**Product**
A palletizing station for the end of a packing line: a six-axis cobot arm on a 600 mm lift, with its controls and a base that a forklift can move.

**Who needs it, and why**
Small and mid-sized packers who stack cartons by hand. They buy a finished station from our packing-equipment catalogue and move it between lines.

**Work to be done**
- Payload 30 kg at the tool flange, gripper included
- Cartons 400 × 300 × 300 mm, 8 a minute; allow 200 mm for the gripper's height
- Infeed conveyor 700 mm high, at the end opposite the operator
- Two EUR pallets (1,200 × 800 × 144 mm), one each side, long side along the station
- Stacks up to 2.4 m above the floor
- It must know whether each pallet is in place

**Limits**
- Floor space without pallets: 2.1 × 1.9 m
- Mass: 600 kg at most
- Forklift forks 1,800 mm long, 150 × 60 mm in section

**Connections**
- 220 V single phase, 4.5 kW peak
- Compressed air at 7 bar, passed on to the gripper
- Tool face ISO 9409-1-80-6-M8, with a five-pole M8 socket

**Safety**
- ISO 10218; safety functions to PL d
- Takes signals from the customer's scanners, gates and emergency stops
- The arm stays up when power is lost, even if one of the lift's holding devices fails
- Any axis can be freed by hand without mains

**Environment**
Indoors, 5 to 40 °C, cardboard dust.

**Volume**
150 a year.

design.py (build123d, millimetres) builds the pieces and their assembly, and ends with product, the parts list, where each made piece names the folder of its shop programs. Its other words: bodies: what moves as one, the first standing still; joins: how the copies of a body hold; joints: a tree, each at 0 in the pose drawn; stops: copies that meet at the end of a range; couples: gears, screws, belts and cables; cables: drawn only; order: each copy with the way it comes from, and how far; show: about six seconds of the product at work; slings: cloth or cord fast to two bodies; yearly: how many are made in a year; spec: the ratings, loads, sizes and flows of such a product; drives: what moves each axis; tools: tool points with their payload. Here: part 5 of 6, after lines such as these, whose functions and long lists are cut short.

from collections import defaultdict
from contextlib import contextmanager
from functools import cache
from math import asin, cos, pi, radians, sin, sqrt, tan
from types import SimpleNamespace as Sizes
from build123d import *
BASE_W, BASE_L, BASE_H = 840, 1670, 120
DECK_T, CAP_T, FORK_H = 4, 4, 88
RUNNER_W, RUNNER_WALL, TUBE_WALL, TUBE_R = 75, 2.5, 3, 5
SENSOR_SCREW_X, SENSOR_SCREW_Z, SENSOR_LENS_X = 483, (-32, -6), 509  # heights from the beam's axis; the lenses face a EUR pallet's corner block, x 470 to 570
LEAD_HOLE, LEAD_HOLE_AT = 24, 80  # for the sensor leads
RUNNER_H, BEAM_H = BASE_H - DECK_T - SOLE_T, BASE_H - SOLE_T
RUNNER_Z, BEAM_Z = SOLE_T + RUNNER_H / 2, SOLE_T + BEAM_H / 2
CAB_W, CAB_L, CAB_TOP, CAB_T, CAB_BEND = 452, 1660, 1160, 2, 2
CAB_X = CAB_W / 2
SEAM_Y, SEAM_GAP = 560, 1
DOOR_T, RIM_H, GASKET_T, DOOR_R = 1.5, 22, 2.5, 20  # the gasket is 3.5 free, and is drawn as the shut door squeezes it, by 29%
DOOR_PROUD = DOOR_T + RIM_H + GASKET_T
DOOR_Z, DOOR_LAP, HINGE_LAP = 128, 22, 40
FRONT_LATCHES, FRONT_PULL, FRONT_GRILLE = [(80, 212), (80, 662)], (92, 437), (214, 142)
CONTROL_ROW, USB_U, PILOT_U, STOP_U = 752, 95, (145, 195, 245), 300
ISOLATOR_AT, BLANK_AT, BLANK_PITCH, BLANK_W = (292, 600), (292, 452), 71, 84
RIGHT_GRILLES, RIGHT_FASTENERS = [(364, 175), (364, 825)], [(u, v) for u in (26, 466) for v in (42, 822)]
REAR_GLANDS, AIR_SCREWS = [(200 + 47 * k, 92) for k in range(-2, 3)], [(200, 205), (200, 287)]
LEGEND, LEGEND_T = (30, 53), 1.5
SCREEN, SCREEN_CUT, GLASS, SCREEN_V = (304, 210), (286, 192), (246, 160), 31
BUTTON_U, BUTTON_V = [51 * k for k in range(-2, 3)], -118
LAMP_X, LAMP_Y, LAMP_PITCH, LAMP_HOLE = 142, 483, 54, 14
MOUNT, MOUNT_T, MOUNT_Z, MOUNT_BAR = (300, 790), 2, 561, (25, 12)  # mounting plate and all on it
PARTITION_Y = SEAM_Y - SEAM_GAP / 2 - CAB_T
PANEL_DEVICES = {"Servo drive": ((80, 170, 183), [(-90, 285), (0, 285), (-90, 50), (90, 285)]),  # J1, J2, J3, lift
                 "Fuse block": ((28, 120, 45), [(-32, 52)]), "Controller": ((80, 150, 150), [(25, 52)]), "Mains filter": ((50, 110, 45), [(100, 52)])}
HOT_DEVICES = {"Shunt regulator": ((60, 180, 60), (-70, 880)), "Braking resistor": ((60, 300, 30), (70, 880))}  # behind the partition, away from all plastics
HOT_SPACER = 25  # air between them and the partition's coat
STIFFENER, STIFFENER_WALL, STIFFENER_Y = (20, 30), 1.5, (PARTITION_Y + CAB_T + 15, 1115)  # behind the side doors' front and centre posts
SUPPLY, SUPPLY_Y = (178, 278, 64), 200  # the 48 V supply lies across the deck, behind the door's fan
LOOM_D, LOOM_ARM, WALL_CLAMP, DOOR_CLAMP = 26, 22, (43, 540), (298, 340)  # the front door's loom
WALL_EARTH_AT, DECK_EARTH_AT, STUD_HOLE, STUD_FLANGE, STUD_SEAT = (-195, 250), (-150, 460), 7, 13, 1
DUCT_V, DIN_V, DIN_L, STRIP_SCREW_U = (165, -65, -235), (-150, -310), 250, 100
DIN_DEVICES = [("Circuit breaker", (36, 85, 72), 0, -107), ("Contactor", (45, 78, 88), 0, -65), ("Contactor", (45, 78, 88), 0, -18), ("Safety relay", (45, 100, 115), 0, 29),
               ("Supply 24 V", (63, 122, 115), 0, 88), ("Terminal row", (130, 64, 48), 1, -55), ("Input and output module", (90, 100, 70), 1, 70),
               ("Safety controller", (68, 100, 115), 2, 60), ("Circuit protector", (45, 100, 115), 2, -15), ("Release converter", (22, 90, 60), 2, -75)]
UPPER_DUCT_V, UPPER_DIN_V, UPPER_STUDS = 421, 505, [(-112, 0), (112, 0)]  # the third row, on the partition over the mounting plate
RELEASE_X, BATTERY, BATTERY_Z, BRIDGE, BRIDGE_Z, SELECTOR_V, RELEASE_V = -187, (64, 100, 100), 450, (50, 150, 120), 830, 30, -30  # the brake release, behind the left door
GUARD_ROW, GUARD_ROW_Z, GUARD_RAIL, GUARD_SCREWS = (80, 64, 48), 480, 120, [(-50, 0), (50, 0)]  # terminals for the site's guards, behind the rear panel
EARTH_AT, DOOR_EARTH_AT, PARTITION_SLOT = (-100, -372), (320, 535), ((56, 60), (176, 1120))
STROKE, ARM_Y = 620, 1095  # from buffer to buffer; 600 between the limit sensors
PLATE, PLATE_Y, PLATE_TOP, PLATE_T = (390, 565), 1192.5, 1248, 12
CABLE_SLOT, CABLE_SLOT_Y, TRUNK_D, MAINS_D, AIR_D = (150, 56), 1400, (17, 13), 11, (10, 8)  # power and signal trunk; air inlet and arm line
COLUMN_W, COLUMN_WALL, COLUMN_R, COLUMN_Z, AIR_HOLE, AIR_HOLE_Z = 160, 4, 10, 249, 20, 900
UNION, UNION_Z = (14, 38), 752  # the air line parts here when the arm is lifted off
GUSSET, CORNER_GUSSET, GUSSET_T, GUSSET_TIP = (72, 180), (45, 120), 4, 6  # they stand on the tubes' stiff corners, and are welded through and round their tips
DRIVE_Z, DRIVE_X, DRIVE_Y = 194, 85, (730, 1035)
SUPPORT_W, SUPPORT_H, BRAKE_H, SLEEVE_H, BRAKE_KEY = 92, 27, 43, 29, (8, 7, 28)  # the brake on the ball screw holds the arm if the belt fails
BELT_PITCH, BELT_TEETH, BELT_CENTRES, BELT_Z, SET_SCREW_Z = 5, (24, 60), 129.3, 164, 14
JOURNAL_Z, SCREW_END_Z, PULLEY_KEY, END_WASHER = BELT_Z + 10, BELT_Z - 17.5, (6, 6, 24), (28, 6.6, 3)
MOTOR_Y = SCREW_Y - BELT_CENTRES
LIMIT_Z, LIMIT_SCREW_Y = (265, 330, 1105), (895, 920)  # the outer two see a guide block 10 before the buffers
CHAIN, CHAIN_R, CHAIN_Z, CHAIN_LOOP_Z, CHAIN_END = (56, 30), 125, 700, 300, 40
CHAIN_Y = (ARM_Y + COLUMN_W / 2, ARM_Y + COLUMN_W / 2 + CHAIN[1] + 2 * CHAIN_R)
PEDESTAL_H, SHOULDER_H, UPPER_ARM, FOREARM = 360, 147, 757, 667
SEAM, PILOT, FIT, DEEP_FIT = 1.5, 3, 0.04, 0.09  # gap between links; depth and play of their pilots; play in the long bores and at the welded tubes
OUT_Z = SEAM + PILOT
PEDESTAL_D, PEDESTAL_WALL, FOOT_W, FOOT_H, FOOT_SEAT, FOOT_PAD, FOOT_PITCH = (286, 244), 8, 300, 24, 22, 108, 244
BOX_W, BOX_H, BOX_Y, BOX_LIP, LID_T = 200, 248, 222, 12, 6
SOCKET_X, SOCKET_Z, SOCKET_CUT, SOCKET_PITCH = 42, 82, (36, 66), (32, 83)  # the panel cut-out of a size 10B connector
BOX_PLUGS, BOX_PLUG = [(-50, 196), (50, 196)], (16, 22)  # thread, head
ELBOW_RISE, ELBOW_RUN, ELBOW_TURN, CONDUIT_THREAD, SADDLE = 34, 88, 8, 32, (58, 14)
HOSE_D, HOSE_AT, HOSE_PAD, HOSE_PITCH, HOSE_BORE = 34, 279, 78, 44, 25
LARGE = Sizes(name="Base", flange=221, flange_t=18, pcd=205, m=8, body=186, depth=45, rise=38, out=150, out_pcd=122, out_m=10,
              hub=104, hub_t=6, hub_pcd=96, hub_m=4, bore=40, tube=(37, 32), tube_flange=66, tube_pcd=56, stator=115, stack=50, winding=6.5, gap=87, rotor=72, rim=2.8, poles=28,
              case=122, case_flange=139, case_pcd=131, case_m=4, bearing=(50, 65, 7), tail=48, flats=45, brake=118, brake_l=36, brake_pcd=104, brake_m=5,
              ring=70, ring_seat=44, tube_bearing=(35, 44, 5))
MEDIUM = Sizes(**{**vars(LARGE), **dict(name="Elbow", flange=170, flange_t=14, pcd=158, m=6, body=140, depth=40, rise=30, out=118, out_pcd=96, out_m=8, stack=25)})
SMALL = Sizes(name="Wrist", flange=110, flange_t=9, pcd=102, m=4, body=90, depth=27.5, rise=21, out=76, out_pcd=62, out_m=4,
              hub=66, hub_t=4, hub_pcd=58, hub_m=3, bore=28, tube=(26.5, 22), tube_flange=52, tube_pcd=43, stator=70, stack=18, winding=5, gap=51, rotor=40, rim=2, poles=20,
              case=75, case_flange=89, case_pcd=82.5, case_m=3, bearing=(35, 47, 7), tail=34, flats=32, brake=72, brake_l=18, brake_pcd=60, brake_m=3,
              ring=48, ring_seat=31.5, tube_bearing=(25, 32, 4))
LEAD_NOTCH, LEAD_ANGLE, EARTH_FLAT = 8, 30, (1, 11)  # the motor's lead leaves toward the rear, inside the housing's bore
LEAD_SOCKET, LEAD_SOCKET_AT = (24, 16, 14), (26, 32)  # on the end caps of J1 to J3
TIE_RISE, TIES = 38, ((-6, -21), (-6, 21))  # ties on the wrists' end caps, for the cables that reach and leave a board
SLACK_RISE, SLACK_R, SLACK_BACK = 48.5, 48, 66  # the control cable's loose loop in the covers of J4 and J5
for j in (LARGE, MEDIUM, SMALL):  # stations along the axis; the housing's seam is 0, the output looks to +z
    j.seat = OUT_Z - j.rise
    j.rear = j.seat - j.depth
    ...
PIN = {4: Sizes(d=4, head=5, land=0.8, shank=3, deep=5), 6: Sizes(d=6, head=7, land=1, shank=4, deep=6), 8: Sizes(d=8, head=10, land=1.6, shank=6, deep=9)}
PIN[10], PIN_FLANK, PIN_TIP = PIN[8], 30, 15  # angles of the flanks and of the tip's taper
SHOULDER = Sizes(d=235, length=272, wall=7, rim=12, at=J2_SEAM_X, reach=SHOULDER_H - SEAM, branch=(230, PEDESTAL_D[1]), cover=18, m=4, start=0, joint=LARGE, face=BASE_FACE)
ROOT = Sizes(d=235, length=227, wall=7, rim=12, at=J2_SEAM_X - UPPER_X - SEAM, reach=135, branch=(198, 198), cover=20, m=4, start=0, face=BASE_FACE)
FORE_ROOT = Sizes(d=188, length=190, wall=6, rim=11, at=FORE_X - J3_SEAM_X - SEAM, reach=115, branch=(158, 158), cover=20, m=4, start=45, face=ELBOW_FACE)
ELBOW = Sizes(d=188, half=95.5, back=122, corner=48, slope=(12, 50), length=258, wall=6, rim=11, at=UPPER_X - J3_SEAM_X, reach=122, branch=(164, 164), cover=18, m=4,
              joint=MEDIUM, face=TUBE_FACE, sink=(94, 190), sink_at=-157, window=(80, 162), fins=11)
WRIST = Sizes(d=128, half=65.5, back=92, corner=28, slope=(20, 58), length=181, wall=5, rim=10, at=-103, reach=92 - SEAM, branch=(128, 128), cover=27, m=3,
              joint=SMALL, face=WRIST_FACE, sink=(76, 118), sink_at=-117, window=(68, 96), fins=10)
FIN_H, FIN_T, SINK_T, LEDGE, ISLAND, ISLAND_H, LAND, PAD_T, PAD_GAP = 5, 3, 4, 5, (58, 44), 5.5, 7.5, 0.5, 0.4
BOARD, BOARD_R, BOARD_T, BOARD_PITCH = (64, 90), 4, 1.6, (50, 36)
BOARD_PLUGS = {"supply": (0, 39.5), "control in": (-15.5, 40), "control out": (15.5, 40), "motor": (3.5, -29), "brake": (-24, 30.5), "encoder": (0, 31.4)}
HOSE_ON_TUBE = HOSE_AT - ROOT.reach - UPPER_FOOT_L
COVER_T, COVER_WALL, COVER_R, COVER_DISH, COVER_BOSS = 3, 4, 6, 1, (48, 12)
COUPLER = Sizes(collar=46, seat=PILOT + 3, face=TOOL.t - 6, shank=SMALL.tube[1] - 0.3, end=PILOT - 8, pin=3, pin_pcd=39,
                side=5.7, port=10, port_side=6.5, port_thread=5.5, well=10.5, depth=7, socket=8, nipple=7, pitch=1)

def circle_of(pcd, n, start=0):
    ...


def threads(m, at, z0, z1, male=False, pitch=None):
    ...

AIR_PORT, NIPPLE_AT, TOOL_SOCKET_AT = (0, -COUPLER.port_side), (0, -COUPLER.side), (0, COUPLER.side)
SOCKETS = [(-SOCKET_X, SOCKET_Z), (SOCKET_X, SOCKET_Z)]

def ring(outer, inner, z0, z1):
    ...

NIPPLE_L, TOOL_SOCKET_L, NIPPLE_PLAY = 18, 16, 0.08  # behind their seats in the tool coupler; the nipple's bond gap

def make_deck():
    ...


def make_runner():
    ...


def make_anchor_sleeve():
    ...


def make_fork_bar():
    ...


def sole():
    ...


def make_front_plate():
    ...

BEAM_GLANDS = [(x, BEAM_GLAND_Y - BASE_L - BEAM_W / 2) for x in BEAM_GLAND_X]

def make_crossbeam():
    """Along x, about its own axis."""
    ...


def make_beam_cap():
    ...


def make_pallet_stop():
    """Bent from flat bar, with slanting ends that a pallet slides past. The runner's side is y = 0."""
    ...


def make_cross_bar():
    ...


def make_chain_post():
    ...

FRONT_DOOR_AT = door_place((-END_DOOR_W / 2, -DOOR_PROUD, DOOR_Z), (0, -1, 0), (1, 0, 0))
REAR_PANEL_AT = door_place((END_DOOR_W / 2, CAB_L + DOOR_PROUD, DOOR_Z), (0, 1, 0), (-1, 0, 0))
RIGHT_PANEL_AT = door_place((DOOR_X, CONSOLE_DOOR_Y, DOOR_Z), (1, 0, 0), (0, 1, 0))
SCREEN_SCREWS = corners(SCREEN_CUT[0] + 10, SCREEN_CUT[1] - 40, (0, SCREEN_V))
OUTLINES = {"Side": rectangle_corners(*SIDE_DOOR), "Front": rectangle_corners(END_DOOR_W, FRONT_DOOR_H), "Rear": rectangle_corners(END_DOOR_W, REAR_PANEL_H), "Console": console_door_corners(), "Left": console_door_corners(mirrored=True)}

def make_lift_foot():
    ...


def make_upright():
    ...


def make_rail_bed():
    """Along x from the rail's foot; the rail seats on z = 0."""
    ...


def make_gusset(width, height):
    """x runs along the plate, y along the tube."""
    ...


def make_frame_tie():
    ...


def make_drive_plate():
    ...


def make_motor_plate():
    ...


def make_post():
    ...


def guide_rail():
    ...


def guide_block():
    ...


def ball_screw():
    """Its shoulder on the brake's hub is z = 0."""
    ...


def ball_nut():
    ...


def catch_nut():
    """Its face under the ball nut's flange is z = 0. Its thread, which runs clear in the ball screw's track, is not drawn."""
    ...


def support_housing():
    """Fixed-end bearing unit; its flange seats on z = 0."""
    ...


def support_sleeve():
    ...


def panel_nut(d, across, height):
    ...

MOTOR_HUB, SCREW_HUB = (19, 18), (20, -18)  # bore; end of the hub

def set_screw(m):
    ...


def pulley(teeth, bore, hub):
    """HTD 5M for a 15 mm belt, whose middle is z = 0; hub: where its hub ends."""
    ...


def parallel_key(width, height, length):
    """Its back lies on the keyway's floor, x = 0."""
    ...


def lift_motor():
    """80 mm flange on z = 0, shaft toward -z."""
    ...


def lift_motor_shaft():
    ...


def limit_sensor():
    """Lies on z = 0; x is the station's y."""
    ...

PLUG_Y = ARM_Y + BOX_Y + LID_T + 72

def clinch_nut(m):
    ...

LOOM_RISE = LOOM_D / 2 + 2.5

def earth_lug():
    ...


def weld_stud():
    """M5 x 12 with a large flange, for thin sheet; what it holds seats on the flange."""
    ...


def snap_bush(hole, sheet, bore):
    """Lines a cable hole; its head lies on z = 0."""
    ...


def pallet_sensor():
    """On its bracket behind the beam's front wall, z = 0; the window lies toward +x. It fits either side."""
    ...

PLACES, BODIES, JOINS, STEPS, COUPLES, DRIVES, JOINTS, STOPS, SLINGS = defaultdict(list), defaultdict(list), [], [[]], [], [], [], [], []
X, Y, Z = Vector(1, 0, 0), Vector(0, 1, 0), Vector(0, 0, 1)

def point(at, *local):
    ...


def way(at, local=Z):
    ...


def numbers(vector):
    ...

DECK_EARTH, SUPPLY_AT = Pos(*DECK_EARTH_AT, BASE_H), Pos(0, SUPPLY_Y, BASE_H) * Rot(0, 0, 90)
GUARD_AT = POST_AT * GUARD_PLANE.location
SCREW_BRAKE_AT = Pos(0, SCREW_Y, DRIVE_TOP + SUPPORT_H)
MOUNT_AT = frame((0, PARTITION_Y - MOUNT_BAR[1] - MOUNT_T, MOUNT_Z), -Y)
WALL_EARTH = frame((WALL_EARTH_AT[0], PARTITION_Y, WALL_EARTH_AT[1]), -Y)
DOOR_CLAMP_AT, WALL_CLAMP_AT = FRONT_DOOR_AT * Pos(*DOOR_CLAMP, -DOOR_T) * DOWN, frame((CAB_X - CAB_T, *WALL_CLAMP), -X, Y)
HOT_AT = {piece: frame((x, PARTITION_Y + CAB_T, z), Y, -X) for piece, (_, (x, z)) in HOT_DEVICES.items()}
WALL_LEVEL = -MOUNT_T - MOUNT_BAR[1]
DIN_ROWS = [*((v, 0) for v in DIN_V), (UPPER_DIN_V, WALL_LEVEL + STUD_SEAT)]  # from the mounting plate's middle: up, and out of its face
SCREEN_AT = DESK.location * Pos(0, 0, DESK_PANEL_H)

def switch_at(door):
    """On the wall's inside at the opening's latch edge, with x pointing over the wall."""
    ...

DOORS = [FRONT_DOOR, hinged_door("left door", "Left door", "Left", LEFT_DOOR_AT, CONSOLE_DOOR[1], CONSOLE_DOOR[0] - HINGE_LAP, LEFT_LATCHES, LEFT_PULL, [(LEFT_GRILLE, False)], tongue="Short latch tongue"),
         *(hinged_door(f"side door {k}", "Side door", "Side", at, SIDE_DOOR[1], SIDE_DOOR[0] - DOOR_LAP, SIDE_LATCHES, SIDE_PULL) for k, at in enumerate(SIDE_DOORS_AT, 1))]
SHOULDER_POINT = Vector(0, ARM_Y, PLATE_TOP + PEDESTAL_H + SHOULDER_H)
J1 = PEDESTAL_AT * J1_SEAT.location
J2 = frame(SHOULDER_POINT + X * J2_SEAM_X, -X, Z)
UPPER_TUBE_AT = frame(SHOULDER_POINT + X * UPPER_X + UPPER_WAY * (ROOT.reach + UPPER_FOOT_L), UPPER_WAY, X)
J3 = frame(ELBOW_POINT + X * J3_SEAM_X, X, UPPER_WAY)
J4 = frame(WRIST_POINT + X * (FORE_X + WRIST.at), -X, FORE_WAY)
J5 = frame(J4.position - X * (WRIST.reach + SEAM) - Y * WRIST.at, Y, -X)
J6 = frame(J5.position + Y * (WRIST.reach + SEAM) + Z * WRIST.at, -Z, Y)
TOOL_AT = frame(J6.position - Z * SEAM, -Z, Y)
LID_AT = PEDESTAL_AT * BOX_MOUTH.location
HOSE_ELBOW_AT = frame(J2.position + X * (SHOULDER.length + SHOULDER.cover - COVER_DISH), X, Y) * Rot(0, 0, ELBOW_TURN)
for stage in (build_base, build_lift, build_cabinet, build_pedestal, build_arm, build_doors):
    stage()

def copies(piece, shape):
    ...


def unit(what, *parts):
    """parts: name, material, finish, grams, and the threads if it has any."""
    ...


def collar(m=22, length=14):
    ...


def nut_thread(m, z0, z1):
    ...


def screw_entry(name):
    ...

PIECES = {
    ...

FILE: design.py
    **unit("panel nut M22 x 1.5", ("Panel nut", "PA6", "black plastic", 3, nut_thread(22, 0, 5))),
    **{k: v for name in OUTLINES for k, v in unit("self-adhesive soft EPDM foam strip 5 x 3.5", (f"{name} gasket", "foam", "dark grey rubber", 15)).items()},
    **{k: v for colour in ("white", "green", "red") for k, v in unit(f"pilot lamp 22 mm, 24 V LED, {colour}", (f"Pilot lamp {colour}", "PC", f"{colour} plastic", 20, collar())).items()},
    **unit("panel USB socket 22 mm with cap", ("USB port", "PA6", "light grey plastic", 15, collar())),
    **unit("push button 22 mm, 24 V, with contacts", ("Button", "zinc", "chrome", 45, collar()), *((f"Button cap {name}", "PC", f"{colour} plastic", 2) for name, colour in (("green", "#14563c"), ("amber", "#f08a1c"), ("blue", "#1f3a9c")))),
    **unit("emergency stop operator 22 mm, turn to release", ("Emergency stop", "PA6", "yellow plastic", 25, collar()), ("Emergency stop head", "PA6", "#c81e28 plastic", 20)),
    **unit("contact block, two forced-opening contacts, 24 V 6 A", ("Stop contacts", "PA6", "dark grey plastic", 30, nut_thread(22, -DOOR_T, -DOOR_T - 14))),
    **unit("padlockable isolator handle", ("Isolator plate", "PA6", "#f0be3c plastic", 35, collar()), ("Isolator knob", "PA6", "#a01822 plastic", 40)),
    **unit("two-pole load switch 32 A 250 V", ("Isolator switch", "PA6-GF30 V0", "dark grey plastic", 160, nut_thread(22, -DOOR_T, -DOOR_T - 14))),
    **unit("touchscreen panel 12 inch, 24 V 15 W", ("Touchscreen", "ABS", "black plastic", 1700, threads(3, [(u, v - SCREEN_V) for u, v in SCREEN_SCREWS], 0, 5)), ("Touchscreen glass", "glass", "#8fa2ee plastic", 100)),
    **unit("three-colour LED signal lamp 50 mm, 24 V, on a pivot foot", ("Signal lamp foot", "PA6", "black plastic", 80), ("Signal lamp pole", "aluminium", "aluminium", 10), ("Signal lamp body", "ABS", "black plastic", 70), ("Signal lamp lens", "PC", "white plastic", 35)),
    **unit("AC servo drive 220 V, 12 A, 30 A peak, with two-channel safe torque off, safe position feedback over FSoE, dynamic brake and a separately fed 3 A brake relay", ("Servo drive", "ABS V0", "dark grey plastic", 1800)),
    **unit("braking resistor 40 ohm 500 W, with thermal switch", ("Braking resistor", "aluminium", "aluminium", 1050)),
    **unit("enclosed power supply 48 V 3000 W, 278 x 178 x 64, with its own fans, fuse and overload cut-out", ("Supply 48 V", "aluminium", "aluminium", 4000)),
    **unit("shunt regulator 52 V with resistor, 20 A peak, 200 W, with thermal switch", ("Shunt regulator", "aluminium", "aluminium", 750)),
    **unit("fuse block 58 V 100 A, with fuses 3 x 15 A slow and 2 x 2 A", ("Fuse block", "PA6 V0", "black plastic", 140)),
    **unit("inductive safety door switch, 8 mm range, 24 V, two channels", ("Door switch", "PBT-GF30", "yellow plastic", 40)),
    **unit("robot controller, EtherCAT and CAN, 24 V 40 W", ("Controller", "aluminium", "#30507a paint", 1500)),
    **unit("mains filter 250 V 25 A", ("Mains filter", "steel", "zinc steel", 500)),
    **unit("circuit breaker, two-pole, C25", ("Circuit breaker", "PA6 V0", "white plastic", 220)),
    **unit("safety contactor 32 A, coil 24 V, with a mirror contact and a 10 A auxiliary contact", ("Contactor", "PA6 V0", "grey plastic", 380)),
    **unit("two-channel safety relay 24 V, with one instant and six delayed contacts, 0.6 s", ("Safety relay", "PA6 V0", "yellow plastic", 360)),
    **unit("safety controller PL d, 24 V 8 W, 20 safe inputs, two relay outputs, FSoE and CAN, with safe speed, standstill and zone monitoring of seven axes", ("Safety controller", "PA6 V0", "yellow plastic", 390)),
    **unit("electronic circuit protector 24 V, eight fused channels, each set from 1 to 6 A", ("Circuit protector", "PA6 V0", "grey plastic", 170)),
    **unit("row of 15 two-tier terminal blocks 2.5 mm2", ("Guard terminals", "PA6 V0", "yellow plastic", 150)),
    **unit("sealed lead battery module 24 V 0.8 Ah, with charger and 3 A fuse", ("Release battery", "ABS V0", "dark grey plastic", 900)),
    **unit("DIN-rail DC converter 24 V to 48 V, 30 W, short-circuit proof", ("Release converter", "PC V0", "grey plastic", 100)),
    **unit("selector knob 22 mm, eight positions", ("Release knob", "PA6", "black plastic", 20, collar())),
    **unit("rotary cam switch, off and seven ways, three decks, 60 V 4 A", ("Release selector", "PA6-GF30 V0", "dark grey plastic", 110, nut_thread(22, -DOOR_T, -DOOR_T - 14))),
    **unit("recessed hold-to-run push button 22 mm, 24 V 4 A, with contacts", ("Release button", "PA6", "yellow plastic", 30, collar())),
    **unit(f"hexagon spacer M5 x {HOT_SPACER}, male and female", ("Hex spacer", "steel", "zinc steel", 16, threads(5, [(0, 0)], 0, 14), threads(5, [(0, 0)], HOT_SPACER, HOT_SPACER + 10, True))),
    **unit("DIN-rail power supply 24 V 480 W", ("Supply 24 V", "aluminium", "aluminium", 1200)),
    **unit("row of 25 three-tier terminal blocks 32 A", ("Terminal row", "PA6 V0", "light grey plastic", 420)),
    **unit("I/O module, 16 in, 16 out, 24 V", ("Input and output module", "PC V0", "green plastic", 240)),
    **unit("top-hat rail 35 x 7.5, 250 long", ("DIN rail", "steel", "zinc steel", 85)),
    **unit("top-hat rail 35 x 7.5, 250 long, drilled for studs", ("Upper DIN rail", "steel", "zinc steel", 85)),
    **unit(f"top-hat rail 35 x 7.5, {GUARD_RAIL} long", ("Short DIN rail", "steel", "zinc steel", 41)),
    **unit("slotted wire duct 30 x 50, 250 long, drilled for studs", ("Upper duct", "PVC", "grey plastic", 60)),
    **unit("slotted wire duct 30 x 50, 250 long", ("Wire duct", "PVC", "grey plastic", 60)),
    **unit("slotted wire duct 60 x 40, 490 long", ("Wall duct", "PVC", "grey plastic", 135)),
    **unit(f"rubber-lined P-clip, cable clamp for {LOOM_D} mm", ("Loom clamp", "steel", "zinc steel", 18)),
    **unit("serrated flange nut M5, DIN 6923", ("Flange nut", "steel", "zinc steel", 2, threads(5, [(0, 0)], 0, 5))),
    **unit("split rubber grommet 150 x 56 for two cables", ("Slot grommet", "rubber EPDM", "black rubber", 50)),
    **unit("ring terminal M5, 4 mm2", ("Earth lug", "copper", "tin", 2)),
    **unit("spring lock washer M5, DIN 127 B", ("Lock washer", "spring steel", "zinc steel", 0.4)),
    **unit("short-cycle weld stud M5 x 12, flange 13", ("Weld stud", "steel", "copper", 3, threads(5, [(0, 0)], STUD_SEAT, 12, True))),
    **unit(f"snap bushing for a {LAMP_HOLE} mm cable hole", ("Lamp bush", "PA6", "black plastic", 0.5)),
    **unit(f"snap bushing with a membrane for a {LEAD_HOLE} mm cable hole", ("Deck bush", "PA6", "black plastic", 2)),
    **unit(f"snap bushing for a {AIR_HOLE} mm cable hole", ("Column bush", "PA6", "black plastic", 1)),
    **unit("filter regulator G3/8 with 24 V dump valve, gripper valve and pressure switch", ("Air set", "aluminium", "grey paint", 1100, threads(5, [(0, v - sum(v for _, v in AIR_SCREWS) / 2) for _, v in AIR_SCREWS], -DOOR_T, -DOOR_T - 8))),
    **{k: v for m, grams in ((4, 0.6), (6, 1.5), (8, 4.4))
       for k, v in unit(f"diamond locating pin {PIN[m].d} g6 x {PIN[m].head}, press shank {PIN[m].shank} n6 x {PIN[m].deep}", (f"Diamond pin {PIN[m].d}", "hardened steel", "bright steel", grams)).items()},
    **{name: screw_entry(name) for name in PLACES if "crew M" in name},
    **{name: {"bought": name.replace("Dowel", "ISO2338")} for name in PLACES if name.startswith("Dowel")},
}
PIECES["Crossbeam"]["threads"] = threads(12, BEAM_GLANDS, BEAM_H / 2, BEAM_H / 2 - TUBE_WALL, pitch=1.5)
PIECES["Tool coupler"]["threads"] = (threads(COUPLER.socket, [TOOL_SOCKET_AT], COUPLER.face - COUPLER.depth, COUPLER.end, pitch=COUPLER.pitch)
                                     + threads(COUPLER.port, [AIR_PORT], COUPLER.face, COUPLER.face - COUPLER.port_thread, pitch=COUPLER.pitch))
PIECES["Pedestal"]["threads"] = threads(BOX_PLUG[0], BOX_PLUGS, BOX_H, BOX_H - PEDESTAL_WALL, pitch=1.5)
PIECES["Shoulder cover"]["threads"] = threads(CONDUIT_THREAD, [(0, 0)], SHOULDER.cover - COVER_DISH, SHOULDER.cover - COVER_BOSS[1], pitch=1.5)


def cable(d, finish, *route, radius=0):
    """route: names of bodies, each followed by the corners that the cable turns on it. Every corner is rounded."""
    knots = []
    for item in route:
        if isinstance(item, str):
            body = item
        elif not knots or (Vector(item) - knots[-1][1]).length > 0.5:
            knots.append((body, Vector(item)))
    ways = [(b - a).normalized() for (_, a), (_, b) in zip(knots, knots[1:])]
    through = [(*knots[0], ways[0])]
    for (body, at), a, b in zip(knots[1:], ways, ways[1:]):
        half, r = radians(a.get_angle(b)) / 2, radius or 3.3 * d
        if half < 0.02:
            through.append((body, at, a))
            continue
        for entry in ((at - a * r * tan(half), a), (at + (b - a).normalized() * r * (1 / cos(half) - 1), (a + b).normalized()), (at + b * r * tan(half), b)):
            if (entry[0] - through[-1][1]).dot(entry[1]) > 1:
                through.append((body, *entry))
    through.append((*knots[-1], ways[-1]))
    return {"d": d, "finish": finish, "through": [[body, [round(v, 2) for v in at], [round(v, 3) for v in heading]] for body, at, heading in through]}


def on(at, *corners):
    return [point(at, *corner) for corner in corners]


POWER, SIGNAL, LIVE, DIRECT, EARTH, AIR = "orange rubber", "grey rubber", "black rubber", "blue rubber", "green rubber", "#4aa3df plastic"
IO, CONTROLLER, ROW, DRIVE, FUSES, RELAY = "Input and output module", "Controller", "Terminal row", "Servo drive", "Fuse block", "Safety relay"
SAFETY, PROTECTOR = "Safety controller", "Circuit protector"
PAIR = "dark grey rubber"  # two cores in one sheath, for lamps, fans and brakes
DUCT_END, DUCT_LEVEL, WALL_RUN, SLOT_RUN, RISER = DIN_L / 2 + 14, 26, CAB_X - 33, PARTITION_SLOT[1][0], (165, CAB_L - 40)
AIR_BEND = 3.06 * AIR_D[1]

def terminal(piece, k=0, side=-1, across=0):
    """A device's terminal on the mounting plate, and the duct that serves it."""
    if piece in PANEL_DEVICES:
        (_, h, d), places = PANEL_DEVICES[piece]
        u, v, height = places[k][0], places[k][1] - h / 4, d + 10
    else:
        (_, h, d), row, u = [device[1:] for device in DIN_DEVICES if device[0] == piece][k]
        v, height = DIN_ROWS[row][0] + side * (h / 2 - 5), DIN_ROWS[row][1] + 0.7 * d
    return u + across, v, height, min((duct for duct in (*DUCT_V, UPPER_DUCT_V) if (duct - v) * side > 0), key=lambda duct: abs(duct - v), default=None)


def branch(channel):
    """An output of the circuit protector, 1 to 8."""
    return terminal(PROTECTOR, across=4 * channel - 13)


def battery_terminal(across):
    return RELEASE_X + across, BATTERY_Z - MOUNT_Z - BATTERY[1] / 4, WALL_LEVEL + STUD_SEAT + BATTERY[2] + 10, DUCT_V[2]


def into_duct(u, v, height, duct):
    above = max(height, 50) + 32
    return [(u, v, height), (u, v, above), (u, duct, above), (u, duct, DUCT_LEVEL)]


def panel_wire(a, b, finish, d=3.5):
    side = DUCT_END if a[0] + b[0] > 0 else -DUCT_END
    between = [] if a[3] == b[3] else [(side, a[3], DUCT_LEVEL), (side, b[3], DUCT_LEVEL)]
    return cable(d, finish, "station", *on(MOUNT_AT, *into_duct(*a), *between, *into_duct(*b)[::-1]))


def from_bridge(v, depth, *onward, d=3.5):
    """From the back of the brake release's selector or button."""
    return cable(d, DIRECT, "station", *on(MOUNT_AT, *behind_bridge(v, depth), *onward))


def behind_bridge(v, depth):
    v += BRIDGE_Z - MOUNT_Z
    return [(RELEASE_X, v, WALL_LEVEL + BRIDGE[2] - depth), (RELEASE_X, v, DUCT_LEVEL), (-DUCT_END, v, DUCT_LEVEL)]


def by_duct(end):
    return [(-DUCT_END, end[3], DUCT_LEVEL), *into_duct(*end)[::-1]]


def from_panel(start, side, z, ahead=250):
    """From a terminal forward, and across to the loom along one wall of the console."""
    u, v, height, _ = start
    return ["station", *on(MOUNT_AT, (u, v, height), (u, v, ahead), (side, z - MOUNT_Z, ahead))]


def to_slot(start, x, z):
    return [*from_panel(start, x, 950), (x, 440, z), (x, PARTITION_Y - 30, z)]


def to_rear(start, side, z, y, wall=WALL_RUN):
    """From a terminal through a slot of the partition, and along the ducts over the side doors."""
    return [*to_slot(start, side * SLOT_RUN, z), (side * wall, PARTITION_Y + 90, z), (side * wall, y, z)]


def down_partition(start, x, z, low):
    """From a terminal through a slot of the partition, and down its back."""
    return [*to_slot(start, x, z), (x, PARTITION_Y + 45, z), (x, PARTITION_Y + 45, low)]


def hot_terminal(piece, across):
    (_, h, depth), _ = HOT_DEVICES[piece]
    return on(HOT_AT[piece] * Pos(across, -h / 4, HOT_SPACER + depth), (0, 0, 70), (0, 0, STUD_SEAT + 10))


def to_hot(piece, start, d, finish, z, across=0):
    x = HOT_DEVICES[piece][1][0]
    return cable(d, finish, *down_partition(start, x / abs(x) * 160, z, 950), *hot_terminal(piece, across))


def from_gland(x, z):
    """The mains cord's way up the rear corner and forward to the console."""
    return ["station", *on(GLANDS[0], (0, 0, 28), (0, 0, RISER[1] - CAB_L - DOOR_PROUD)), (RISER[0] + x, RISER[1], 420), (RISER[0] + x, RISER[1], z), (WALL_RUN + x, RISER[1] - 120, z),
            (WALL_RUN + x, PARTITION_Y + 90, z), (SLOT_RUN + x, PARTITION_Y - 30, z), (SLOT_RUN + x, 440, z)]


def to_supply(start, x, y, d, finish):
    return cable(d, finish, *from_panel(start, x, 330), (x, SUPPLY_Y + y, 330), (x, SUPPLY_Y + y, BASE_H + SUPPLY[2] + 10))


def earth_wire(across, lug, rise):
    """From an earth block of the terminal row to a lug."""
    u, v, height, _ = terminal(ROW, across=across)
    return cable(4, EARTH, "station", *on(MOUNT_AT, (u, v, height), (u, v, height + 45)), *on(lug, (16, 0, rise), (16, 0, 1)))


def door_loop(at, depth, z, a, b):
    """Down through the clamp on the wall, in a slack loop, up through the clamp on the front door, and to a device's back. a, b: its place in the loom."""
    (x, y, _), (u, v), low = point(WALL_CLAMP_AT, LOOM_ARM + b, 0, STUD_SEAT + LOOM_RISE - a), at, 380 + a
    loom_u, loom_depth = DOOR_CLAMP[0] + LOOM_ARM - a, DOOR_T + STUD_SEAT + LOOM_RISE - b
    corners = [(loom_u, low - DOOR_Z, -loom_depth), (loom_u, DOOR_CLAMP[1] + 62, -loom_depth), (loom_u - 20, DOOR_CLAMP[1] + 160, -140), (u, v, -140), (u, v, -depth)]
    return [(x, y, z), (x, y, WALL_CLAMP[1]), (x, y, low), "front door", *on(FRONT_DOOR_AT, *corners)]


def to_door(start, at, depth, finish, d, z, place):
    return cable(d, finish, *from_panel(start, CAB_X - 26, z), *door_loop(at, depth, z, *place))


def to_switch(k, door):
    start, at = terminal(ROW, across=10 * k + 6), switch_at(door)
    x, y, z = point(at, -11, 0, -52)
    if y < SEAM_Y:
        return cable(4, SIGNAL, *from_panel(start, x, z), (x, y, z), point(at, -11, 0, -20))
    side, post = x / abs(x), STIFFENER_Y[1] + (3 if k % 2 else -3)  # down the post between the doors
    return cable(4, SIGNAL, *to_rear(start, side, 1100 + 4.5 * (k % 2), post, WALL_RUN + 7), (side * (WALL_RUN + 7), post, z + 90), (x, y, z + 35), (x, y, z), point(at, -11, 0, -20))


def to_desk(start, u, v, depth, d):
    return cable(d, SIGNAL, *from_panel(start, u, 850), *on(SCREEN_AT, (u, v, -depth - 50), (u, v, -depth)))


MOVING_LEG, FIXED_LEG = CHAIN_Y[0] + CHAIN[1] / 2, CHAIN_Y[1] - CHAIN[1] / 2


def chain_loop(x):
    """Down the drag chain's fixed leg, round its bend and up its moving leg."""
    middle, r = (MOVING_LEG + FIXED_LEG) / 2, (FIXED_LEG - MOVING_LEG) / 2
    bend = [["station", [x, middle + r * cos(a), CHAIN_LOOP_Z - r * sin(a)], [0, -sin(a), -cos(a)]] for a in (k * pi / 4 for k in range(5))]
    return [["station", [x, FIXED_LEG, CHAIN_Z], [0, 0, -1]], *bend, ["lift", [x, MOVING_LEG, CHAIN_Z], [0, 0, 1]]]


def spliced(*lengths):
    """One cable from several lengths, or from lists of its points."""
    return {**lengths[0], "through": [knot for length in lengths for knot in (length["through"] if isinstance(length, dict) else length)]}


def over_chain(d, finish, x, before, after):
    return spliced(cable(d, finish, *before, (x, FIXED_LEG, CHAIN_Z + CHAIN_END)), chain_loop(x), cable(d, finish, "lift", (x, MOVING_LEG, CHAIN_Z + CHAIN_END), *after))


def trunk(d, finish, side, across, z):
    x, plug = side * 16.5, (side * SOCKET_X, PLUG_Y)
    before = [*to_rear(terminal(ROW, side=1, across=across), side, z, FIXED_LEG), (x, FIXED_LEG, z - 40)]
    return over_chain(d, finish, x, before, [(x, MOVING_LEG, 950), (*plug, 1130), (*plug, PLATE_TOP + SOCKET_Z - 26)])


# The arm's loom: thin torsion lines, for 360 degrees a metre each way, without a common sheath. They lie loose in the cable tubes and are held only beside their plugs,
# so that a joint's twist spreads over 0.7 m or more. The short links from wrist to wrist get that length from a loop in the cover.
SIGNAL_SOCKET, POWER_SOCKET = 0, 1
LOOM = circle_of(22, 9, 10)  # the lines' places in the tubes of J1 to J3, round the air line
WRIST_LOOM = {"air": (0, -6.5), "tool": (0, 7), "control": (0, 1), "J5": (6, 1.5), "J6": (-6, 1.5)}
U_TURN, SHOULDER_LANE = 28, -88
FINNED = [(ELBOW, J3, "upper arm", "forearm"), (WRIST, J4, "forearm", "wrist 1"), (WRIST, J5, "wrist 1", "wrist 2"), (WRIST, J6, "wrist 2", "flange")]
BOARD_FACE = WRIST.back - FIN_H - SINK_T - ISLAND_H - BOARD_T


def from_socket(k, z):
    return ["lift", *on(LID_AT, (SOCKETS[k][0], SOCKET_Z + z, LID_T - 18), (SOCKETS[k][0], SOCKET_Z + z, -45))]


def through_tube(j, at, fixed, moving, x, y):
    return [fixed, *on(at, (x, y, j.cap_end), (x, y, j.tube_end + 40)), moving, *on(at, (x, y, OUT_Z - 40), (x, y, OUT_Z - 2))]


def to_shoulder(socket, n):
    (x, y), z = LOOM[n], 4 * n - 22
    return [*from_socket(socket, z), *on(J1, (x, y, SOCKET_Z + z - PEDESTAL_H)), *through_tube(LARGE, J1, "lift", "shoulder", x, y), *on(J1, (x, y, SHOULDER_H + SHOULDER_LANE))]


def to_upper_arm(socket, n):
    (x, y), turn = LOOM[n], LARGE.cap_end - U_TURN
    return [*to_shoulder(socket, n), *on(J2, (SHOULDER_LANE, 2.5 * y, turn), (x, y, turn)), *through_tube(LARGE, J2, "shoulder", "upper arm", x, y), *on(J2, (x, y, SEAM + ROOT.at))]


def lane(k):
    """Between a housing's wall and its drive, on the branch's side."""
    return -FINNED[k][0].joint.case / 2 - 12


def in_branch(k, place):
    """In at a housing's branch, from an arm tube or from the cable tube of the wrist before."""
    c, at, fixed, _ = FINNED[k]
    if k < 2:
        return [fixed, *on(at, *((x, place[1], c.at + place[0]) for x in (-c.reach - 30, lane(k))))]
    return [fixed, *on(FINNED[k - 1][1], (*place, SEAM + c.reach + lane(k)))]


def through_joint(k, x, y):
    """Along a drive toward the cover, back through its cable tube, and on into the next link."""
    c, at, fixed, moving = FINNED[k]
    turn, spread = c.joint.cap_end - U_TURN, 2 * y + x
    return [*on(at, (lane(k), spread, turn), (x, y, turn)), *through_tube(c.joint, at, fixed, moving, x, y), *(on(at, (x, y, SEAM + FORE_ROOT.at)) if k == 0 else [])]


def to_wrist(place, name, joints):
    """From the upper arm through the elbow and so many wrist joints, into the housing after them."""
    route = [*in_branch(0, place), *through_joint(0, *place), *in_branch(1, place)]
    for k in range(1, joints + 1):
        route += through_joint(k, *WRIST_LOOM[name]) + in_branch(k + 1, WRIST_LOOM[name])
    return route


def to_tool(place, name, at, z):
    """On through J6, to the back of the tool coupler."""
    return [*to_wrist(place, name, 2), *through_joint(3, *at)[:-1], point(TOOL_AT, *at, z)]


def board_plug(name, *out):
    """Points in front of one of a wrist board's plugs."""
    y, v = BOARD_PLUGS[name]
    return [(BOARD_FACE - x, y, WRIST.sink_at - v) for x in out]


def to_board(k, name):
    turn, y = SMALL.cap_end - TIE_RISE, TIES[0][1] + (2.5 if name == "supply" else -3)
    return on(FINNED[k][1], (lane(k), y + 7, turn), (-22, y, turn), (10, y, turn), *board_plug(name, 30, 0))


def control_link(k):
    """From a board through its tie, once round the inside of the cover, and through the joint to the next board."""
    (_, at, fixed, moving), place, y = FINNED[k], WRIST_LOOM["control"], TIES[1][1]
    turn, level, r, flat = SMALL.cap_end - TIE_RISE, SMALL.cap_end - SLACK_RISE, SLACK_R, SLACK_R * tan(pi / 8)
    loop = [(u, v, level) for u, v in ((-r, -flat), (-flat, -r), (SLACK_BACK, -r), (SLACK_BACK, r), (0, r), place)]
    return cable(5, SIGNAL, fixed, *on(at, *board_plug("control out", 0, 30), (10, y, turn), (-r, y, turn), *loop),
                 *through_tube(SMALL, at, fixed, moving, *place), *in_branch(k + 1, place), *to_board(k + 1, "control in"))


def round_axis(r, angle, z):
    return (*circle_of(2 * r, 1, angle)[0], z)


def motor_lead(j):
    """Out of the notch in the motor case, and back along the brake."""
    return [round_axis(j.stator / 2 - j.rim + 0.5, LEAD_ANGLE, j.stack_end - 3), round_axis(j.brake / 2 + 4.5, LEAD_ANGLE, j.case_end)]


def wrist_leads(at, body):
    """The motor's lead has a loop, so that the board can be plugged outside the housing."""
    j, (plug,) = SMALL, board_plug("motor", 30)
    loop = [round_axis(j.brake / 2 + 4.5, LEAD_ANGLE, j.cap_end - 8), (50, 52, j.cap_end - 8), (plug[0], 46, plug[2]), plug]
    return [cable(5, POWER, body, *on(at, *motor_lead(j), *loop, *board_plug("motor", 0))),
            cable(3, PAIR, body, *on(at, *board_plug("brake", 0, 22), *(round_axis(r, -35, j.brake_end + 6) for r in (58, j.brake / 2)))),
            cable(3, SIGNAL, body, *on(at, *board_plug("encoder", 0, 20), *((x, 0, j.brake_end - 4.5) for x in (50, j.cap / 2))))]


def lead_plane(j):
    return j.cap_end - LEAD_SOCKET[2] / 2


def pigtails(j, at, body):
    """Motor, brake, encoder and earth of J1, J2 or J3, to the socket on its end cap."""
    (x, y), z = LEAD_SOCKET_AT, lead_plane(j)
    x += LEAD_SOCKET[0] / 2
    return [cable(5, POWER, body, *on(at, *motor_lead(j), round_axis(j.brake / 2 + 4.5, LEAD_ANGLE, z), (x, y, z))),
            cable(3, PAIR, body, *on(at, round_axis(j.brake / 2 + 1, 22, j.brake_end + 4), round_axis(j.brake / 2 + 3, 22, z), (x, y - 5, z))),
            cable(3, SIGNAL, body, *on(at, round_axis(j.cap / 2 + 1, 17, j.brake_end - 5), round_axis(j.cap / 2 + 5, 17, z - 4), (x, y - 5, z - 4))),
            cable(3, EARTH, body, *on(at, (0, j.case / 2 + 0.5, j.case_end - 11), (0, j.case / 2 + 2, j.case_end - 26), (36, 54, z + 18), (55, y + 7, z), (x, y + 5, z)))]


def to_lead_plug(j, at, out, across):
    y, back = LEAD_SOCKET_AT[1] + across, LEAD_SOCKET_AT[0] - LEAD_SOCKET[0] / 2 - 22
    return on(at, (out, y, lead_plane(j)), (back, y, lead_plane(j)))


ELBOW_MOUTH, HOSE_MOUTH = HOSE_ELBOW_AT * Pos(ELBOW_RUN, 0, ELBOW_RISE), UPPER_TUBE_AT * Pos(HOSE_PAD + 50, 0, HOSE_ON_TUBE)
HOSE_BOW = [["hose swivel", point(ELBOW_MOUTH, 0, 0, 0), numbers(way(ELBOW_MOUTH, X))], ["upper arm", [160, 1270, 1803], [-0.38, 0.8, 0.46]], ["upper arm", [50, 1345, 1882], [-0.89, 0.2, 0.41]],
            ["upper arm", point(HOSE_MOUTH, 0, 0, 0), [-1, 0, 0]]]
HOSE = spliced(cable(HOSE_D, "black plastic", "hose swivel", *on(ELBOW_MOUTH, (-30, 0, 0), (-15, 0, 0))), HOSE_BOW, cable(HOSE_D, "", "upper arm", *on(HOSE_MOUTH, (-15, 0, 0), (-30, 0, 0))))
GLANDS = [REAR_PANEL_AT * Pos(*place) for place in REAR_GLANDS]
AIR_SET = REAR_PANEL_AT * Pos(AIR_SCREWS[0][0], sum(v for _, v in AIR_SCREWS) / 2)
AIR_FEED = over_chain(AIR_D[1], AIR, 0, ["station", *on(AIR_SET, (37, 26, -48), (37, 26, -91)), (0, 1595, 560), (0, 1560, 700), (0, 1560, 860), (0, FIXED_LEG, 860)], [(0, MOVING_LEG, UNION_Z)])
AIR_LINE = spliced(
    cable(AIR_D[1], AIR, "lift", (0, MOVING_LEG, UNION_Z + UNION[1]), (0, MOVING_LEG, 812), (0, MOVING_LEG + 30, 850), (0, MOVING_LEG + 30, AIR_HOLE_Z), (0, ARM_Y, AIR_HOLE_Z),
          *through_tube(LARGE, J1, "lift", "shoulder", 0, 0), *on(Pos(SHOULDER_POINT), (0, 0, -78), (110, 16, -78), (110, 0, 0)),
          "hose swivel", *on(HOSE_ELBOW_AT, (0, 0, ELBOW_RISE), (ELBOW_RUN - 15, 0, ELBOW_RISE)), radius=AIR_BEND), HOSE_BOW,
    cable(AIR_D[1], AIR, "upper arm", *on(HOSE_MOUTH, (-15, 0, 0), (-HOSE_PAD - 30, 0, 0)), *to_tool((0, 0), "air", NIPPLE_AT, COUPLER.end - 2), radius=AIR_BEND))

# Supply rails
#   220 V, 25 A: mains cord, isolator, breaker, filter. It feeds the 24 V supply directly, and the four servo drives and the 48 V supply through two contactors in series.
#   48 V, 62 A: the 48 V supply, on 16 mm2 to the fuse block. Each wrist has its own 15 A slow fuse and its own pair of 2.5 mm2, through the power trunk to its board.
#   24 V, 20 A: the 24 V supply, on 4 mm2 to the circuit protector and nowhere else. Its channels, with the thinnest core on each:
#     1 controller and screen, 3 A, 0.5 mm2; 2 safety relay, safety controller and contactor coils, 2 A, 0.34; 3 I/O module, lamps, sensors, valves and the tool's 2 A fuse, 4 A, 0.34;
#     4 drives' logic, 3 A, 0.5; 5 brakes, 6 A, 0.75; 6 both fans, 1 A, 0.34; 7 the site's guards, 2 A, 0.34; 8 the release battery's charger, 1 A, 0.5.
#   24 V for brakes, 5 A: from channel 5 through an auxiliary contact of each contactor, in series, to the servo drives' brake outputs.
#   24 V and 48 V for the brake release, 3 A: the release battery and its converter, through the release button.
#   Earth: the mains cord's green core ends on the terminal row's earth blocks. Wires go from there to the mounting plate, the cabinet, the base and the front door.
#     The motor cables of J1 to J3 each carry a core to a lug on the motor case, which is bolted on bare faces to its link.
# Consumers
#   J1, J2 motors (10 A, 24 A peak) and J3 motor (5.5 A, 13 A peak): servo drives 1 to 3; power trunk. Their brakes and encoders: the same drives; signal trunk. All end at the plug on the joint's end cap.
#   Lift motor (6 A, 17 A peak), its brake and encoder, and the ball screw's brake: servo drive 4; three cables. The drive also closes both brakes when the motor loses its load, as it does if the belt fails.
#   J4 to J6 motors (14 A, 29 A peak; the controller keeps their sum under 60 A), 48 V brakes and encoders: the driver board in each housing.
#   Wrist control cable, eight cores: CAN with its own 0 V, two safe 48 V lines, A and B, and three release lines; from the signal trunk to J4's board, and on from board to board.
#     CAN is isolated on each board, and its 0 V meets the supplies' minus only at the cabinet's star point, so no motor current can take this cable. J6's plug links in the terminator.
#   Emergency stop, external emergency stop, six door switches, the release selector's off contacts and the safety controller's two outputs: in series on the two channels of the safety relay.
#     Its instant contact makes the controller ramp down (stop category 1).
#     Its delayed contacts then drop, whatever the software does: both contactors and with them the brakes' 24 V; both safe-torque-off inputs of the four drives;
#     and the lines A and B. A feeds the wrists' brakes and gate supplies, and B enables those supplies. All eight brakes close. The I/O module resets the relay.
#   Guard terminals, for cables through the three spare rear glands: the external emergency stop, and two-channel inputs of the safety controller for a protective stop (scanner, light curtain
#     or gate), a slow-down field, a field over each pallet, an enabling switch and a set-up key. An open input counts as a person there: nothing moves until the site's guards are wired.
#   Safety controller: it reads the encoders of all seven axes (drives: FSoE; wrists: the encoders' safety frames, on CAN) and the contactors' mirror contacts. It trips the relay on a protective
#     stop, over 250 mm/s with the slow-down field entered or in set-up, in set-up without the enabling switch, and if arm or load enters the zone over the desk or over a pallet with a person at it.
#     People are kept safe by speed and distance. Contact is also sensed from motor current, but is not counted on.
#   Brake release, with or without mains: the selector picks one axis and trips the relay, and the button feeds that brake while it is held: J1 to J3 at the terminal row, the lift's two at
#     servo drive 4, and J4 to J6 on their release lines. The dead drives short their motors, so that J2, J3 and the lift sink slowly. A wrist's release line also holds
#     its board's three lower transistors on, which shorts that motor; a wrist's load is held up first.
#   Desk buttons, three lift sensors, two pallet sensors, pressure switch, two tool inputs: inputs of the I/O module. Pilot lamps, signal lamps, valves, one tool output: its outputs.
#   Two fans: channel 6. Screen and USB socket: controller.
#   Braking resistor (3.6 kW peak; J2, J3 and the lift return 2.8 kW at most): the servo drives' common link. Shunt regulator (J4 returns 280 W at most): the fuse block's 48 V.
#     Their thermal switches lie in series in the feed of both contactors' coils, so that either takes the mains off. The safety controller sees the contactors drop, and holds them off until a reset.
#   Air, 7 bar: inlet, filter regulator, dump valve, gripper valve, a union on the column, and one line to the tool coupler; a gripper brings its own ejector.
# The cores of one circuit are drawn as one cable, and the mains cord's earth core apart from it
CABLES = [
    cable(MAINS_D, LIVE, *from_gland(0, 1141), (SLOT_RUN, 290, 950), (SLOT_RUN, 270, 660), *door_loop((ISOLATOR_AT[0] + 12, ISOLATOR_AT[1]), DOOR_T + 62, 660, -6.5, 0)),
    cable(4, EARTH, *from_gland(10, 1134), (SLOT_RUN + 10, 380, 950), *on(MOUNT_AT, (*terminal(ROW, across=-6)[:2], 260), terminal(ROW, across=-6)[:3])),
    earth_wire(-56, MOUNT_AT * Pos(*EARTH_AT), 78), earth_wire(-46, WALL_EARTH * Pos(0, 0, STUD_SEAT), 92), earth_wire(-36, DECK_EARTH * Pos(0, 0, STUD_SEAT), 50),
    to_door(terminal(ROW, across=-26), (DOOR_EARTH_AT[0] + 16, DOOR_EARTH_AT[1]), DOOR_T + 2, EARTH, 4, 620, (9, 2)),
    to_door(terminal("Circuit breaker"), (ISOLATOR_AT[0] - 12, ISOLATOR_AT[1]), DOOR_T + 62, LIVE, 9, 690, (4, -5.5)),
    # 220 V and the drives' link
    *(panel_wire(a, b, LIVE, 5) for a, b in [
        (terminal("Circuit breaker", side=1), terminal("Mains filter", across=-8)), (terminal("Mains filter"), terminal("Contactor", 0, 1)), (terminal("Mains filter", across=8), terminal("Supply 24 V", side=1)),
        (terminal("Contactor", 0), terminal("Contactor", 1)), *((terminal("Contactor", 1, 1, 6 * k - 18), terminal(DRIVE, k, across=-12)) for k in range(4)),
        *((terminal(DRIVE, a, across=17), terminal(DRIVE, b, across=-17)) for a, b in ((2, 0), (0, 1), (1, 3)))]),
    to_supply(terminal("Contactor", 1, 1, 12), 50, -20, 7, LIVE),
    to_hot("Braking resistor", terminal(DRIVE, 3, across=17), 6, LIVE, 1112, -6),
    # 48 V and the motors' cables
    to_supply(terminal(FUSES), -100, -40, 14, POWER), to_hot("Shunt regulator", terminal(FUSES, across=-6), 7, POWER, 1140),
    *(panel_wire(a, b, POWER, 6) for a, b in [*((terminal(FUSES, across=6 * k - 6), terminal(ROW, side=1, across=7 * k - 60)) for k in range(3)),
                                              *((terminal(DRIVE, k), terminal(ROW, side=1, across=10 * k - 20)) for k in range(3))]),
    # 24 V: to the circuit protector; from it to the controls, the drives' logic, the tool's fuse, the battery, and the brakes through both contactors
    *(panel_wire(terminal("Supply 24 V", across=-10 * k), terminal(PROTECTOR, across=5 * k - 19), DIRECT, 4) for k in range(2)),
    *(panel_wire(a, b, DIRECT) for a, b in [
        (branch(1), terminal(CONTROLLER, across=-16)), (branch(2), terminal(RELAY, across=6)), (branch(2), terminal(SAFETY, across=-28)), (branch(3), terminal(IO, side=1, across=38)),
        *((branch(4), terminal(DRIVE, k, across=9)) for k in range(4)),
        (branch(3), terminal(FUSES, across=3)), (terminal(FUSES, across=5), terminal(ROW, side=1, across=48)), (branch(8), battery_terminal(-8)),
        (branch(5), terminal("Contactor", 0, across=-18)), (terminal("Contactor", 0, 1, -18), terminal("Contactor", 1, across=-18)),
        *((terminal("Contactor", 1, 1, 18), terminal(DRIVE, k, across=13)) for k in range(4))]),
    # The coils' feed: through both thermal switches to the safety relay's contacts
    to_hot("Shunt regulator", branch(2), 3.5, DIRECT, 1108, 10), cable(3.5, DIRECT, "station", *hot_terminal("Shunt regulator", -10)[::-1], *hot_terminal("Braking resistor", 11)),
    to_hot("Braking resistor", terminal(RELAY, side=1, across=19), 3.5, DIRECT, 1102, 4),
    # The safety relay's delayed contacts: contactors, safe torque off, and the wrists' lines A and B
    *(panel_wire(a, b, DIRECT) for a, b in [
        *((terminal(RELAY, across=-6 * k), terminal("Contactor", k, across=15)) for k in range(2)), *((terminal(RELAY, side=1, across=14), terminal(DRIVE, k, across=-8)) for k in range(4)),
        (terminal(FUSES, across=-3), terminal(RELAY, side=1, across=-14)), (terminal(RELAY, across=-14), terminal(ROW, side=1, across=52))]),
    # The safety controller: to the relay's channels, the two buses and the mirror contacts; the guards' inputs, their supply, and the external emergency stop
    *(panel_wire(terminal(SAFETY, across=8 * k - 18), end, SIGNAL) for k, end in enumerate([
        terminal(RELAY, side=1, across=3), terminal(CONTROLLER, across=4), terminal(ROW, side=1, across=59), terminal("Contactor", 0, across=8), terminal("Contactor", 1, across=8)])),
    *(cable(d, SIGNAL, *to_rear(start, side, z, point(GUARD_AT, 0, 0, out)[1]), *on(GUARD_AT, *((*p, out) for p in ((z - GUARD_ROW_Z - 40, side * 27), (u, side * 27))), (u, side * 27, 0.7 * GUARD_ROW[2])))
      for d, start, side, z, u, out in ((8, terminal(SAFETY, across=26), 1, 1114, 16, 65), (4, branch(7), -1, 1102, 16, 55), (5, terminal(RELAY, side=1, across=-3), 1, 1106, -16, 75))),
    # The brake release: battery, button, converter and selector; from the selector to the brakes, and to the relay's channels
    panel_wire(battery_terminal(0), terminal("Release converter"), DIRECT),  # the return, which the button doesn't switch
    *(from_bridge(RELEASE_V + v, 45, *onward) for v, onward in (
        (-5, by_duct(battery_terminal(8))), (0, by_duct(terminal("Release converter", across=-5))), (5, behind_bridge(SELECTOR_V - 12, DOOR_T + 62)[::-1]))),
    *(from_bridge(SELECTOR_V + v, DOOR_T + 62, *by_duct(end), d=d) for v, d, end in (
        (12, 3.5, terminal("Release converter", across=5)), (6, 5, terminal(ROW, side=1, across=-28)), (0, 3.5, terminal(DRIVE, 3, across=-15)), (-6, 3.5, terminal(RELAY, side=1, across=-19)))),
    # Signals
    *(panel_wire(a, b, SIGNAL) for a, b in [
        (terminal(CONTROLLER, across=-8), terminal(IO, side=1, across=-40)), (terminal(CONTROLLER), terminal(ROW, side=1, across=56)), (terminal(IO, side=1, across=46), terminal(ROW, side=1, across=62)),
        (terminal(RELAY, side=1, across=-7), terminal(ROW, side=1, across=36)), (terminal(RELAY, side=1, across=7), terminal(IO, side=1, across=-36)),
        *((terminal(CONTROLLER, across=8), terminal(DRIVE, k, across=5)) for k in range(4)), *((terminal(DRIVE, k, across=-5), terminal(ROW, side=1, across=10 * k + 10)) for k in range(3))]),
    to_door(terminal(RELAY, side=1), (STOP_U, CONTROL_ROW), DOOR_T + 45, SIGNAL, 5, 720, (3, 3.5)),
    to_door(terminal(CONTROLLER, across=16), (USB_U, CONTROL_ROW), 30, SIGNAL, 4, 730, (7.5, 6.8)),
    *(to_door(terminal(IO, side=1, across=5 * k - 32), (u, CONTROL_ROW), 50 - LEGEND_T, PAIR, 4, 740 + 5 * k, place) for k, (u, place) in enumerate(zip(PILOT_U, ((3, 9), (-1.5, 8.5), (-5.8, 8.3))))),
    to_door(branch(6), FRONT_GRILLE, 54, PAIR, 3.5, 600, (-3.5, -9)),
    *(to_switch(k, door) for k, door in enumerate(DOORS)),
    cable(3.5, PAIR, *from_panel(branch(6), 165, 953), *on(RIGHT_PANEL_AT, (*RIGHT_GRILLES[1], -87), (*RIGHT_GRILLES[1], -54))),
    to_desk(terminal(CONTROLLER, across=12), 0, SCREEN_V, 38, 7),
    *(to_desk(terminal(IO, side=1, across=5 * k - 15), u, BUTTON_V, 45 - LEGEND_T, 3.5) for k, u in enumerate(BUTTON_U)),
    *(cable(5, SIGNAL, *from_panel(terminal(IO, side=1, across=14 + 3 * side), side * LAMP_X, 1000), (side * LAMP_X, LAMP_Y, 1070), (side * LAMP_X, LAMP_Y, CAB_TOP + 97)) for side in (-1, 1)),
    *(cable(4, SIGNAL, *to_rear(terminal(IO, side=1, across=22 + 4 * k), 1, LIMIT_Z[2] + 10 - 5 * k, 730), (165, 775 + 8 * k, LIMIT_Z[2] + 10 - 5 * k), (165, 775 + 8 * k, z), (159, 850, z), (159, LIMIT_SCREW_Y[0] - 8, z))
      for k, z in enumerate(LIMIT_Z)),
    *(cable(4, SIGNAL, *to_rear(terminal(IO, side=1, across=34 + side), -1, 1112 + 2.5 * side, RISER[1] - 60), *((-RISER[0], RISER[1] + 2.5 * side, z) for z in (1112 + 2.5 * side, 300)),
            *((2.2 * side, BASE_L - LEAD_HOLE_AT, z) for z in (180, BEAM_Z)), (2.2 * side, BASE_L + 40, BEAM_Z), (side * 300, BASE_L + 23, 43), (side * (SENSOR_SCREW_X + 17), BASE_L + 23, 43)) for side in (-1, 1)),
    cable(5, SIGNAL, *to_rear(terminal(IO, side=1, across=42), -1, 1122, RISER[1] - 70), *((-RISER[0], RISER[1] - 10, z) for z in (1122, 480)), *on(AIR_SET, (37, -2, -110), (37, -2, -48))),
    cable(AIR_D[0], AIR, "station", *on(GLANDS[-1], (0, 0, 28), (0, 0, -120)), *on(AIR_SET, (-40, 5, -120), (-40, 5, -56))),
    # The lift's motor, its encoder, and the ball screw's brake
    *(cable(d, finish, *down_partition(terminal(DRIVE, 3, across=across), x, level, z), (0, 660, z), (0, MOTOR_Y - 56, z))
      for d, finish, across, x, level, z in ((9, POWER, 0, -160, 1126, DRIVE_Z + 144), (6, SIGNAL, -5, -155, 1114, DRIVE_Z + 177))),
    cable(4, PAIR, *down_partition(terminal(DRIVE, 3, across=-15), -166, 1102, 300), (-72, 700, 300), *on(SCREW_BRAKE_AT, (-72, -80, 28), (-72, 0, 28), (-SUPPORT_W / 2, 0, 28))),
    {"d": CHAIN[1] - 2, "finish": "black plastic", "through": chain_loop(0)},  # the drag chain

    trunk(TRUNK_D[0], LIVE, -1, -35, 1137), trunk(TRUNK_D[1], "#1d7a46 rubber", 1, 42, 1126),  # the green one carries encoders, brakes, the wrists' control cable and the tool's
    # J1 to J3: a motor cable with its earth core, and a cable for brake and encoders
    *(line for d, finish, socket, across, n in ((7, POWER, POWER_SOCKET, -3.5, 0), (5, SIGNAL, SIGNAL_SOCKET, 3.5, 1)) for line in (
        cable(d, finish, *from_socket(socket, 26), *to_lead_plug(LARGE, J1, -80, across)),
        cable(d, finish, *to_shoulder(socket, n), *to_lead_plug(LARGE, J2, SHOULDER_LANE, across)),
        cable(d, finish, *to_upper_arm(socket, n + 2), *in_branch(0, LOOM[n + 2]), *to_lead_plug(MEDIUM, J3, -70, across)))),
    *pigtails(LARGE, J1, "lift"), *pigtails(LARGE, J2, "shoulder"), *pigtails(MEDIUM, J3, "upper arm"),
    # J4 to J6: a fused pair each, the control cable, and the tool's 24 V and signals
    *(cable(6, POWER, *to_upper_arm(POWER_SOCKET, 4 + k), *to_wrist(LOOM[4 + k], f"J{4 + k}", k), *to_board(k + 1, "supply")) for k in range(3)),
    cable(5, SIGNAL, *to_upper_arm(SIGNAL_SOCKET, 7), *to_wrist(LOOM[7], "control", 0), *to_board(1, "control in")), control_link(1), control_link(2),
    cable(5, SIGNAL, *to_upper_arm(SIGNAL_SOCKET, 8), *to_tool(LOOM[8], "tool", TOOL_SOCKET_AT, COUPLER.face - COUPLER.depth - TOOL_SOCKET_L)),
    *(lead for _, at, body, _ in FINNED[1:] for lead in wrist_leads(at, body)),
    HOSE, AIR_FEED, AIR_LINE,
]

SHOW = [{"move": {"J2": 22, "J3": -6, "J4": -28}, "seconds": 1},  # down to a carton on the conveyor
        {"move": {"lift": 600, "J2": -8, "J3": 6, "J4": 14, "J5": 12}, "seconds": 1.5},  # lift it
        {"move": {"J1": -115, "J5": 0, "J6": 115}, "seconds": 1.3},  # swing it over the right pallet
        {"move": {"lift": 380, "J2": 12, "J3": -8, "J4": -20}, "seconds": 1},  # set it down
        {"move": {"lift": 0, "J1": 0, "J2": 0, "J3": 0, "J4": 0, "J6": 0}, "seconds": 1.7}]

if __name__ == "__main__":
    assembly = Compound(children=[
        *copies("Deck", make_deck()),  # Deck
        *copies("Clinch nut M5", clinch_nut(5)),  # Clinch nut M5
        *copies("Weld stud", weld_stud()),  # Weld stud
        *copies("Runner", make_runner()),  # Runner
        *copies("Cross bar", make_cross_bar()),  # Cross bar
        *copies("Fork bar", make_fork_bar()),  # Fork bar
        *copies("Anchor sleeve", make_anchor_sleeve()),  # Anchor sleeve
        *copies("Sole", sole()),  # Sole
        *copies("Front plate", make_front_plate()),  # Front plate
        *copies("Crossbeam", make_crossbeam()),  # Crossbeam
        *copies("Chain post", make_chain_post()),  # Chain post
        *copies("Beam cap", make_beam_cap()),  # Beam cap
        *copies("Pallet stop", make_pallet_stop()),  # Pallet stop
        *copies("Pallet sensor", pallet_sensor()),  # Pallet sensor
        *copies("Deck bush", snap_bush(LEAD_HOLE, DECK_T + RUNNER_WALL, 9)),  # Deck bush
        *copies("Earth lug", earth_lug()),  # Earth lug
        *copies("Lock washer", ring(9.2, 5.1, 0, 1.2)),  # Lock washer
        *copies("Nut M5", panel_nut(5, 8, 4.7)),  # Nut M5
        *copies("Lift foot", make_lift_foot()),  # Lift foot
        *copies("Upright", make_upright()),  # Upright
        *copies("Frame tie", make_frame_tie()),  # Frame tie
        *copies("Rail bed", make_rail_bed()),  # Rail bed
        *copies("Gusset", make_gusset(*GUSSET)),  # Gusset
        *copies("Corner gusset", make_gusset(*CORNER_GUSSET)),  # Corner gusset
        *copies("Guide rail", guide_rail()),  # Guide rail
        *copies("Guide block", guide_block()),  # Guide block
        *copies("Limit sensor", limit_sensor()),  # Limit sensor
        *copies("Post", make_post()),  # Post
        *copies("Drive plate", make_drive_plate()),  # Drive plate
        *copies("Screw support", support_housing()),  # Screw support
        *copies("Screw support sleeve", support_sleeve()),  # Screw support sleeve
        *copies("Ball screw", ball_screw()),  # Ball screw
        *copies("Ball nut", ball_nut()),  # Ball nut
        *copies("Catch nut", catch_nut()),  # Catch nut
        *copies("Screw lock nut", panel_nut(25, 35, 12)),  # Screw lock nut
        *copies("Pulley key", parallel_key(*PULLEY_KEY)),  # Pulley key
        *copies("Screw pulley", pulley(BELT_TEETH[1], *SCREW_HUB)),  # Screw pulley
        *copies("Set screw", set_screw(4)),  # Set screw
        *copies("Motor plate", make_motor_plate()),  # Motor plate
        *copies("Thick washer", ring(21, 8.4, 0, 4)),  # Thick washer
        *copies("Lift motor", lift_motor()),  # Lift motor
        *copies("Lift motor shaft", lift_motor_shaft()),  # Lift motor shaft
        *copies("Motor pulley", pulley(BELT_TEETH[0], *MOTOR_HUB)),  # Motor pulley
